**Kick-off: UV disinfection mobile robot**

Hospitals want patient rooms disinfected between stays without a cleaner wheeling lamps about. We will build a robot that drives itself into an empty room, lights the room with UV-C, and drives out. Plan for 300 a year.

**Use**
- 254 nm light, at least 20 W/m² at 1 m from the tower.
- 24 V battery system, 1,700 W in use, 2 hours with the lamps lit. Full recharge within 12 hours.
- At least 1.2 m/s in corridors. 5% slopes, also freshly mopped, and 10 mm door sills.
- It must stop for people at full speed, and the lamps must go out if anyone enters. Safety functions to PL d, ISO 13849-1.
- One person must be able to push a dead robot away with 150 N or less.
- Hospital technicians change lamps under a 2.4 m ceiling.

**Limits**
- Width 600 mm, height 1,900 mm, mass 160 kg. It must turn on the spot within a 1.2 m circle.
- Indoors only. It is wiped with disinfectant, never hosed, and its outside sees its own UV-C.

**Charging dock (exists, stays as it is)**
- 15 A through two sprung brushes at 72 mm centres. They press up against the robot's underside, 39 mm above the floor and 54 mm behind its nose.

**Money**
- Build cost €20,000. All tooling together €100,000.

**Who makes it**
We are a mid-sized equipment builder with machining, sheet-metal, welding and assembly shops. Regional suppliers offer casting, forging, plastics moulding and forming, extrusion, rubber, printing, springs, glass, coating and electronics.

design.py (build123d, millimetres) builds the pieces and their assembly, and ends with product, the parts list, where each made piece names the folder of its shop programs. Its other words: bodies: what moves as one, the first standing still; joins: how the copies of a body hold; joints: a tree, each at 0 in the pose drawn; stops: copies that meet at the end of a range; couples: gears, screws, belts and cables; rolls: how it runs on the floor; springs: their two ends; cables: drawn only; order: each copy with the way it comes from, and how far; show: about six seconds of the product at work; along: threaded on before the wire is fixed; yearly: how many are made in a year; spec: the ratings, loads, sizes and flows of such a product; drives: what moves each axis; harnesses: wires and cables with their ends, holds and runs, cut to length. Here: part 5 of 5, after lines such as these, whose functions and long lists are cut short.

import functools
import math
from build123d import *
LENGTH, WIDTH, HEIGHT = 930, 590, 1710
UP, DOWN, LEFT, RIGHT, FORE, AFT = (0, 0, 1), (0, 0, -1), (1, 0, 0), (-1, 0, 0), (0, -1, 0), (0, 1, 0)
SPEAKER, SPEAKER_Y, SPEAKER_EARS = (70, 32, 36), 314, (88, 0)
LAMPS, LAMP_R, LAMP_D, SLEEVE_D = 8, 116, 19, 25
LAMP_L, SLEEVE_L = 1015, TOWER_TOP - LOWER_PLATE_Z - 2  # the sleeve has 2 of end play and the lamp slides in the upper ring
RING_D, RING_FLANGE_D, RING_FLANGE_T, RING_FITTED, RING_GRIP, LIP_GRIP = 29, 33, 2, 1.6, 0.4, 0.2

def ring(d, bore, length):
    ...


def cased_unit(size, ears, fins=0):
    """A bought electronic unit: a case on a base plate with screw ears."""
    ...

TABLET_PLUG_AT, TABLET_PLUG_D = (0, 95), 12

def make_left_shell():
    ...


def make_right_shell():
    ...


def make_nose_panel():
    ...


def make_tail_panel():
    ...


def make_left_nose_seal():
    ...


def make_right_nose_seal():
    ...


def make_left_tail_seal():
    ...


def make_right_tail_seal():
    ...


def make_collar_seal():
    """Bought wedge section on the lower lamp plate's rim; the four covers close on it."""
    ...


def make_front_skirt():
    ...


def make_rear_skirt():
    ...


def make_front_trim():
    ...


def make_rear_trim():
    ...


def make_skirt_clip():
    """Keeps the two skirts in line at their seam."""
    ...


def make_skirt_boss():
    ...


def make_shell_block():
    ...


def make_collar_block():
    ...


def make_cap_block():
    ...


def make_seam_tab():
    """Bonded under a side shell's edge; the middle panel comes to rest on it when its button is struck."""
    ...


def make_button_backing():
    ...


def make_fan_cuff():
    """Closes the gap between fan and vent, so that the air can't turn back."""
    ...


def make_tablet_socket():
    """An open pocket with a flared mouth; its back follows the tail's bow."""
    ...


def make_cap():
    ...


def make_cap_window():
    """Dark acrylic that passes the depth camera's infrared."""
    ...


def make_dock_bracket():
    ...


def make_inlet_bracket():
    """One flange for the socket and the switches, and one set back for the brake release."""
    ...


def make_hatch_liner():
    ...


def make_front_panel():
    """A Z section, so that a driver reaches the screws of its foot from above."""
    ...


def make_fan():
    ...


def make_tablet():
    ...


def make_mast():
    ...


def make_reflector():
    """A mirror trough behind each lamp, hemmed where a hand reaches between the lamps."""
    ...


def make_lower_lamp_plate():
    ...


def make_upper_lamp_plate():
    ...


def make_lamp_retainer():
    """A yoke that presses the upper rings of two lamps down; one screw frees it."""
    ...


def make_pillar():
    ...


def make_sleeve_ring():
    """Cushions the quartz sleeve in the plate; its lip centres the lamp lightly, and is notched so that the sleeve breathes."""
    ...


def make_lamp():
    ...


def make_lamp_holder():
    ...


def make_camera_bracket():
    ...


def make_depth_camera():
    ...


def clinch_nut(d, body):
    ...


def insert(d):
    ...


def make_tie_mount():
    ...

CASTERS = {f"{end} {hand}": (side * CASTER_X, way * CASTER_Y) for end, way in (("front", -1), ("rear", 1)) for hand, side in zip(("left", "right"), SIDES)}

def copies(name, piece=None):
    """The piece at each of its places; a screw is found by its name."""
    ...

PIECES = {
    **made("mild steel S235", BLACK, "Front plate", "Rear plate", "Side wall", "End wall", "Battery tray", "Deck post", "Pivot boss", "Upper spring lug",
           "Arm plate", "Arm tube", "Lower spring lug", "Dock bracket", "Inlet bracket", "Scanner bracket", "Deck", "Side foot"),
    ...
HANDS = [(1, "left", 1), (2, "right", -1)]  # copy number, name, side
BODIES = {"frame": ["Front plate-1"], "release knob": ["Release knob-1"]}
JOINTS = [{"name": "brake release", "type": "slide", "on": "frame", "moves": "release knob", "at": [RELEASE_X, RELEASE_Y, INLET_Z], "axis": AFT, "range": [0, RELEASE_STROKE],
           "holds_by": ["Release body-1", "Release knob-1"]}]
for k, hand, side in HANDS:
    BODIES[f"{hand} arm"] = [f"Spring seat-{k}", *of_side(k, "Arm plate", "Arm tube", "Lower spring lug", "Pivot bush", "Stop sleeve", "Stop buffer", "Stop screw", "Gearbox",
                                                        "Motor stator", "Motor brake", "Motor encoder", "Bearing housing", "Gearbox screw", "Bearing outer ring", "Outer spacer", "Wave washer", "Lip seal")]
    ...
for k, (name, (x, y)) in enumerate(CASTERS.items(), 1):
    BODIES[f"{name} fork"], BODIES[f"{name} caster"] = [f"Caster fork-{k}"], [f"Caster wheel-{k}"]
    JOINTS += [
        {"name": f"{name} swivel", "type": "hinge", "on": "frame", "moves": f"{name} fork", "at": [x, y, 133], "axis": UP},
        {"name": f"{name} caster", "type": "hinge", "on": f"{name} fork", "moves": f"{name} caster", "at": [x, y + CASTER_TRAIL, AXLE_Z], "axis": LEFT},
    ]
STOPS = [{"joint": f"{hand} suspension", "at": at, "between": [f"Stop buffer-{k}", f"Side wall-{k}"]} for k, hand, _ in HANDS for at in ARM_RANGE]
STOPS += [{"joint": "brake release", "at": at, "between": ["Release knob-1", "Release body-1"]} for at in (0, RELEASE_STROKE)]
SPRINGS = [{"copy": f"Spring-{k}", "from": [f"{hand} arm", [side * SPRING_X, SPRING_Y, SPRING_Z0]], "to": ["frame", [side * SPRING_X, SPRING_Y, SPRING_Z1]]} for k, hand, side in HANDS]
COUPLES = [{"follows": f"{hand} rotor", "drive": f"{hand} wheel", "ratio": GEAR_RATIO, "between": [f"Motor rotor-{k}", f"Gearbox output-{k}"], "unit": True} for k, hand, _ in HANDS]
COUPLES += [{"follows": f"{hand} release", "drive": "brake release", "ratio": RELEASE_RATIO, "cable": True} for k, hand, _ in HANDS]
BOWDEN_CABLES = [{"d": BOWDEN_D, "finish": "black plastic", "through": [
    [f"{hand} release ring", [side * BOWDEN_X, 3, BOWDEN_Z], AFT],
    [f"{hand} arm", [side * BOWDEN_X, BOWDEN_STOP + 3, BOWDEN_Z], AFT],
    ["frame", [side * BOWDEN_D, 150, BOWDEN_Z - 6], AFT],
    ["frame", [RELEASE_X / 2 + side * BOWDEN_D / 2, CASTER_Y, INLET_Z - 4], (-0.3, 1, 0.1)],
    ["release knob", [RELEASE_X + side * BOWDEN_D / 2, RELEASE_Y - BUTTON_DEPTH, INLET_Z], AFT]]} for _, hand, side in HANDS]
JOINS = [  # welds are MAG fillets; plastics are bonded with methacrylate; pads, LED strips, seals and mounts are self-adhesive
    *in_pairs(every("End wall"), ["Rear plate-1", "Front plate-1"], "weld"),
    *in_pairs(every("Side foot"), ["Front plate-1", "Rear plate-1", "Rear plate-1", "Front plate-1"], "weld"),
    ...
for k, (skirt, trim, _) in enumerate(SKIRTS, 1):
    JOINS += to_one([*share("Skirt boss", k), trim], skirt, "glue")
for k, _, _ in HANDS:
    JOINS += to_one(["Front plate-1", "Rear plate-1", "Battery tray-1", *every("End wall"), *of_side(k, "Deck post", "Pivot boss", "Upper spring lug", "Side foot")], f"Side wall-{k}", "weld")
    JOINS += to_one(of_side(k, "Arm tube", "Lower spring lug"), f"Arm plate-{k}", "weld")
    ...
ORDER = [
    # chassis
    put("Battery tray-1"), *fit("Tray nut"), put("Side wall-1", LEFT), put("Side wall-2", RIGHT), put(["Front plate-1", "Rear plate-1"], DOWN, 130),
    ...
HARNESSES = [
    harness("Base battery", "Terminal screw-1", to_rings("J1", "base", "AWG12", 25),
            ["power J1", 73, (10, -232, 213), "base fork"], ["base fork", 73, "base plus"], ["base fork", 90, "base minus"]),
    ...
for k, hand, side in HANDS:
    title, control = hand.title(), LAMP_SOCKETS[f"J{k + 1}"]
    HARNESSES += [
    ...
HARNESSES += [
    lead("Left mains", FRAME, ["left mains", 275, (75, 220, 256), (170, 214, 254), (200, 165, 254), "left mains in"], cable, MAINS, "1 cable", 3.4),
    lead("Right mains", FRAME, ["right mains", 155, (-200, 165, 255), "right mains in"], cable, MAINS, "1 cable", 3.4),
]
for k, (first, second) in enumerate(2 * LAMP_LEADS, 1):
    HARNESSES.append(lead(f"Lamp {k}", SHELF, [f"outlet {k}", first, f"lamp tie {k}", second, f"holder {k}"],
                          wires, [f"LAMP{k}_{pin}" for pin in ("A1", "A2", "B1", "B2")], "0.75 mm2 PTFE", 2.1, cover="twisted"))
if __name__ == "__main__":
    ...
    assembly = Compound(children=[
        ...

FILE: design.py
        *copies("Fan nut", clinch_nut(4, 7.9)),  # Fan nut
        *copies("Fan", make_fan()),  # Fan
        *copies("Fan cuff", make_fan_cuff()),  # Fan cuff
        *copies("Fan screw"),  # Fan screw
        *copies("Speaker", cased_unit(SPEAKER, SPEAKER_EARS, 5)),  # Speaker
        *copies("Shelf screw"),  # Shelf screw
        *copies("Mast", make_mast()),  # Mast
        *copies("Mast screw"),  # Mast screw
        *copies("Pillar", make_pillar()),  # Pillar
        *copies("Pillar screw"),  # Pillar screw
        *copies("Lower lamp plate", make_lower_lamp_plate()),  # Lower lamp plate
        *copies("Upper lamp plate", make_upper_lamp_plate()),  # Upper lamp plate
        *copies("Reflector", make_reflector()),  # Reflector
        *copies("Reflector screw"),  # Reflector screw
        *copies("Lamp", make_lamp()),  # Lamp
        *copies("Quartz sleeve", ring(SLEEVE_D, SLEEVE_D - 3, SLEEVE_L)),  # Quartz sleeve
        *copies("Lamp holder", make_lamp_holder()),  # Lamp holder
        *copies("Sleeve ring", make_sleeve_ring()),  # Sleeve ring
        *copies("Holder screw"),  # Holder screw
        *copies("Retainer washer", ring(12, 6.4, RING_FITTED)),  # Retainer washer
        *copies("Lamp retainer", make_lamp_retainer()),  # Lamp retainer
        *copies("Retainer screw"),  # Retainer screw
        *copies("Depth camera", make_depth_camera()),  # Depth camera
        *copies("Camera screw"),  # Camera screw
        *copies("Cap", make_cap()),  # Cap
        *copies("Cap window", make_cap_window()),  # Cap window
        *copies("Cap block", make_cap_block()),  # Cap block
        *copies("Cap insert", insert(4)),  # Cap insert
        *copies("Cap screw"),  # Cap screw
        *copies("Shell block", make_shell_block()),  # Shell block
        *copies("Shell insert", insert(5)),  # Shell insert
        *copies("Shell screw"),  # Shell screw
        *copies("Collar block", make_collar_block()),  # Collar block
        *copies("Collar insert", insert(4)),  # Collar insert
        *copies("Collar screw"),  # Collar screw
        *copies("Seam tab", make_seam_tab()),  # Seam tab
        *copies("Button backing", make_button_backing()),  # Button backing
        *copies("Tablet socket", make_tablet_socket()),  # Tablet socket
        *copies("Tablet plug", ring(TABLET_PLUG_D, 0, 12)),  # Tablet plug
        *copies("Tablet", make_tablet()),  # Tablet
        *copies("Skirt boss", make_skirt_boss()),  # Skirt boss
        *copies("Skirt screw"),  # Skirt screw
        *copies("Skirt clip", make_skirt_clip()),  # Skirt clip
        *copies("Tie mount", make_tie_mount()),  # Tie mount
        *copies("Dock bracket", make_dock_bracket()),  # Dock bracket
        *copies("Inlet bracket", make_inlet_bracket()),  # Inlet bracket
        *copies("Hatch liner", make_hatch_liner()),  # Hatch liner
        *copies("Front panel", make_front_panel()),  # Front panel
        *copies("Camera bracket", make_camera_bracket()),  # Camera bracket
        *copies("Left shell", make_left_shell()),  # Left shell
        *copies("Right shell", make_right_shell()),  # Right shell
        *copies("Nose panel", make_nose_panel()),  # Nose panel
        *copies("Tail panel", make_tail_panel()),  # Tail panel
        *copies("Left nose seal", make_left_nose_seal()),  # Left nose seal
        *copies("Right nose seal", make_right_nose_seal()),  # Right nose seal
        *copies("Left tail seal", make_left_tail_seal()),  # Left tail seal
        *copies("Right tail seal", make_right_tail_seal()),  # Right tail seal
        *copies("Collar seal", make_collar_seal()),  # Collar seal
        *copies("Front skirt", make_front_skirt()),  # Front skirt
        *copies("Rear skirt", make_rear_skirt()),  # Rear skirt
        *copies("Front trim", make_front_trim()),  # Front trim
        *copies("Rear trim", make_rear_trim()),  # Rear trim
    ])

product = {
    "name": "UV-C disinfection robot",
    "yearly": 300,
    "pieces": PIECES,
    "bodies": BODIES,
    "joins": JOINS,
    "joints": JOINTS,
    "stops": STOPS,
    "springs": SPRINGS,
    "couples": COUPLES,
    "cables": BOWDEN_CABLES,
    # 0.68 N m x 15 x 0.9 gives 9 N m at the wheel; 3450 rpm gives 230 rpm, 1.5 m/s
    # The front casters stay down to 410 N at the tyres. The brakes give 320 N; the controller ramps at 0.5 m/s2 and is set to 12 N m, 385 N; a 15 mm step takes 320 N.
    "drives": [{"joint": f"{hand} wheel", "by": [f"Motor stator-{k}", f"Motor rotor-{k}"], "rated": 9, "peak": 18, "speed": 1380, "brake": True} for k, hand, _ in HANDS],
    "rolls": {"along": FORE, "wheels": [*[[f"{hand} wheel", f"Tyre-{k}"] for k, hand, _ in HANDS], *[[f"{name} caster", f"Caster wheel-{k}"] for k, name in enumerate(CASTERS, 1)]]},
    "harnesses": HARNESSES,
    "order": ORDER,
    "show": [{"move": {"roll": 600}, "seconds": 2}, {"light": True, "seconds": 1.5}, {"move": {"roll": 1200}, "seconds": 2.5}],
    "spec": {"size": [LENGTH, WIDTH, HEIGHT], "grams": 140000, "volts": 24, "watts": 1700, "run_hours": 2},
}
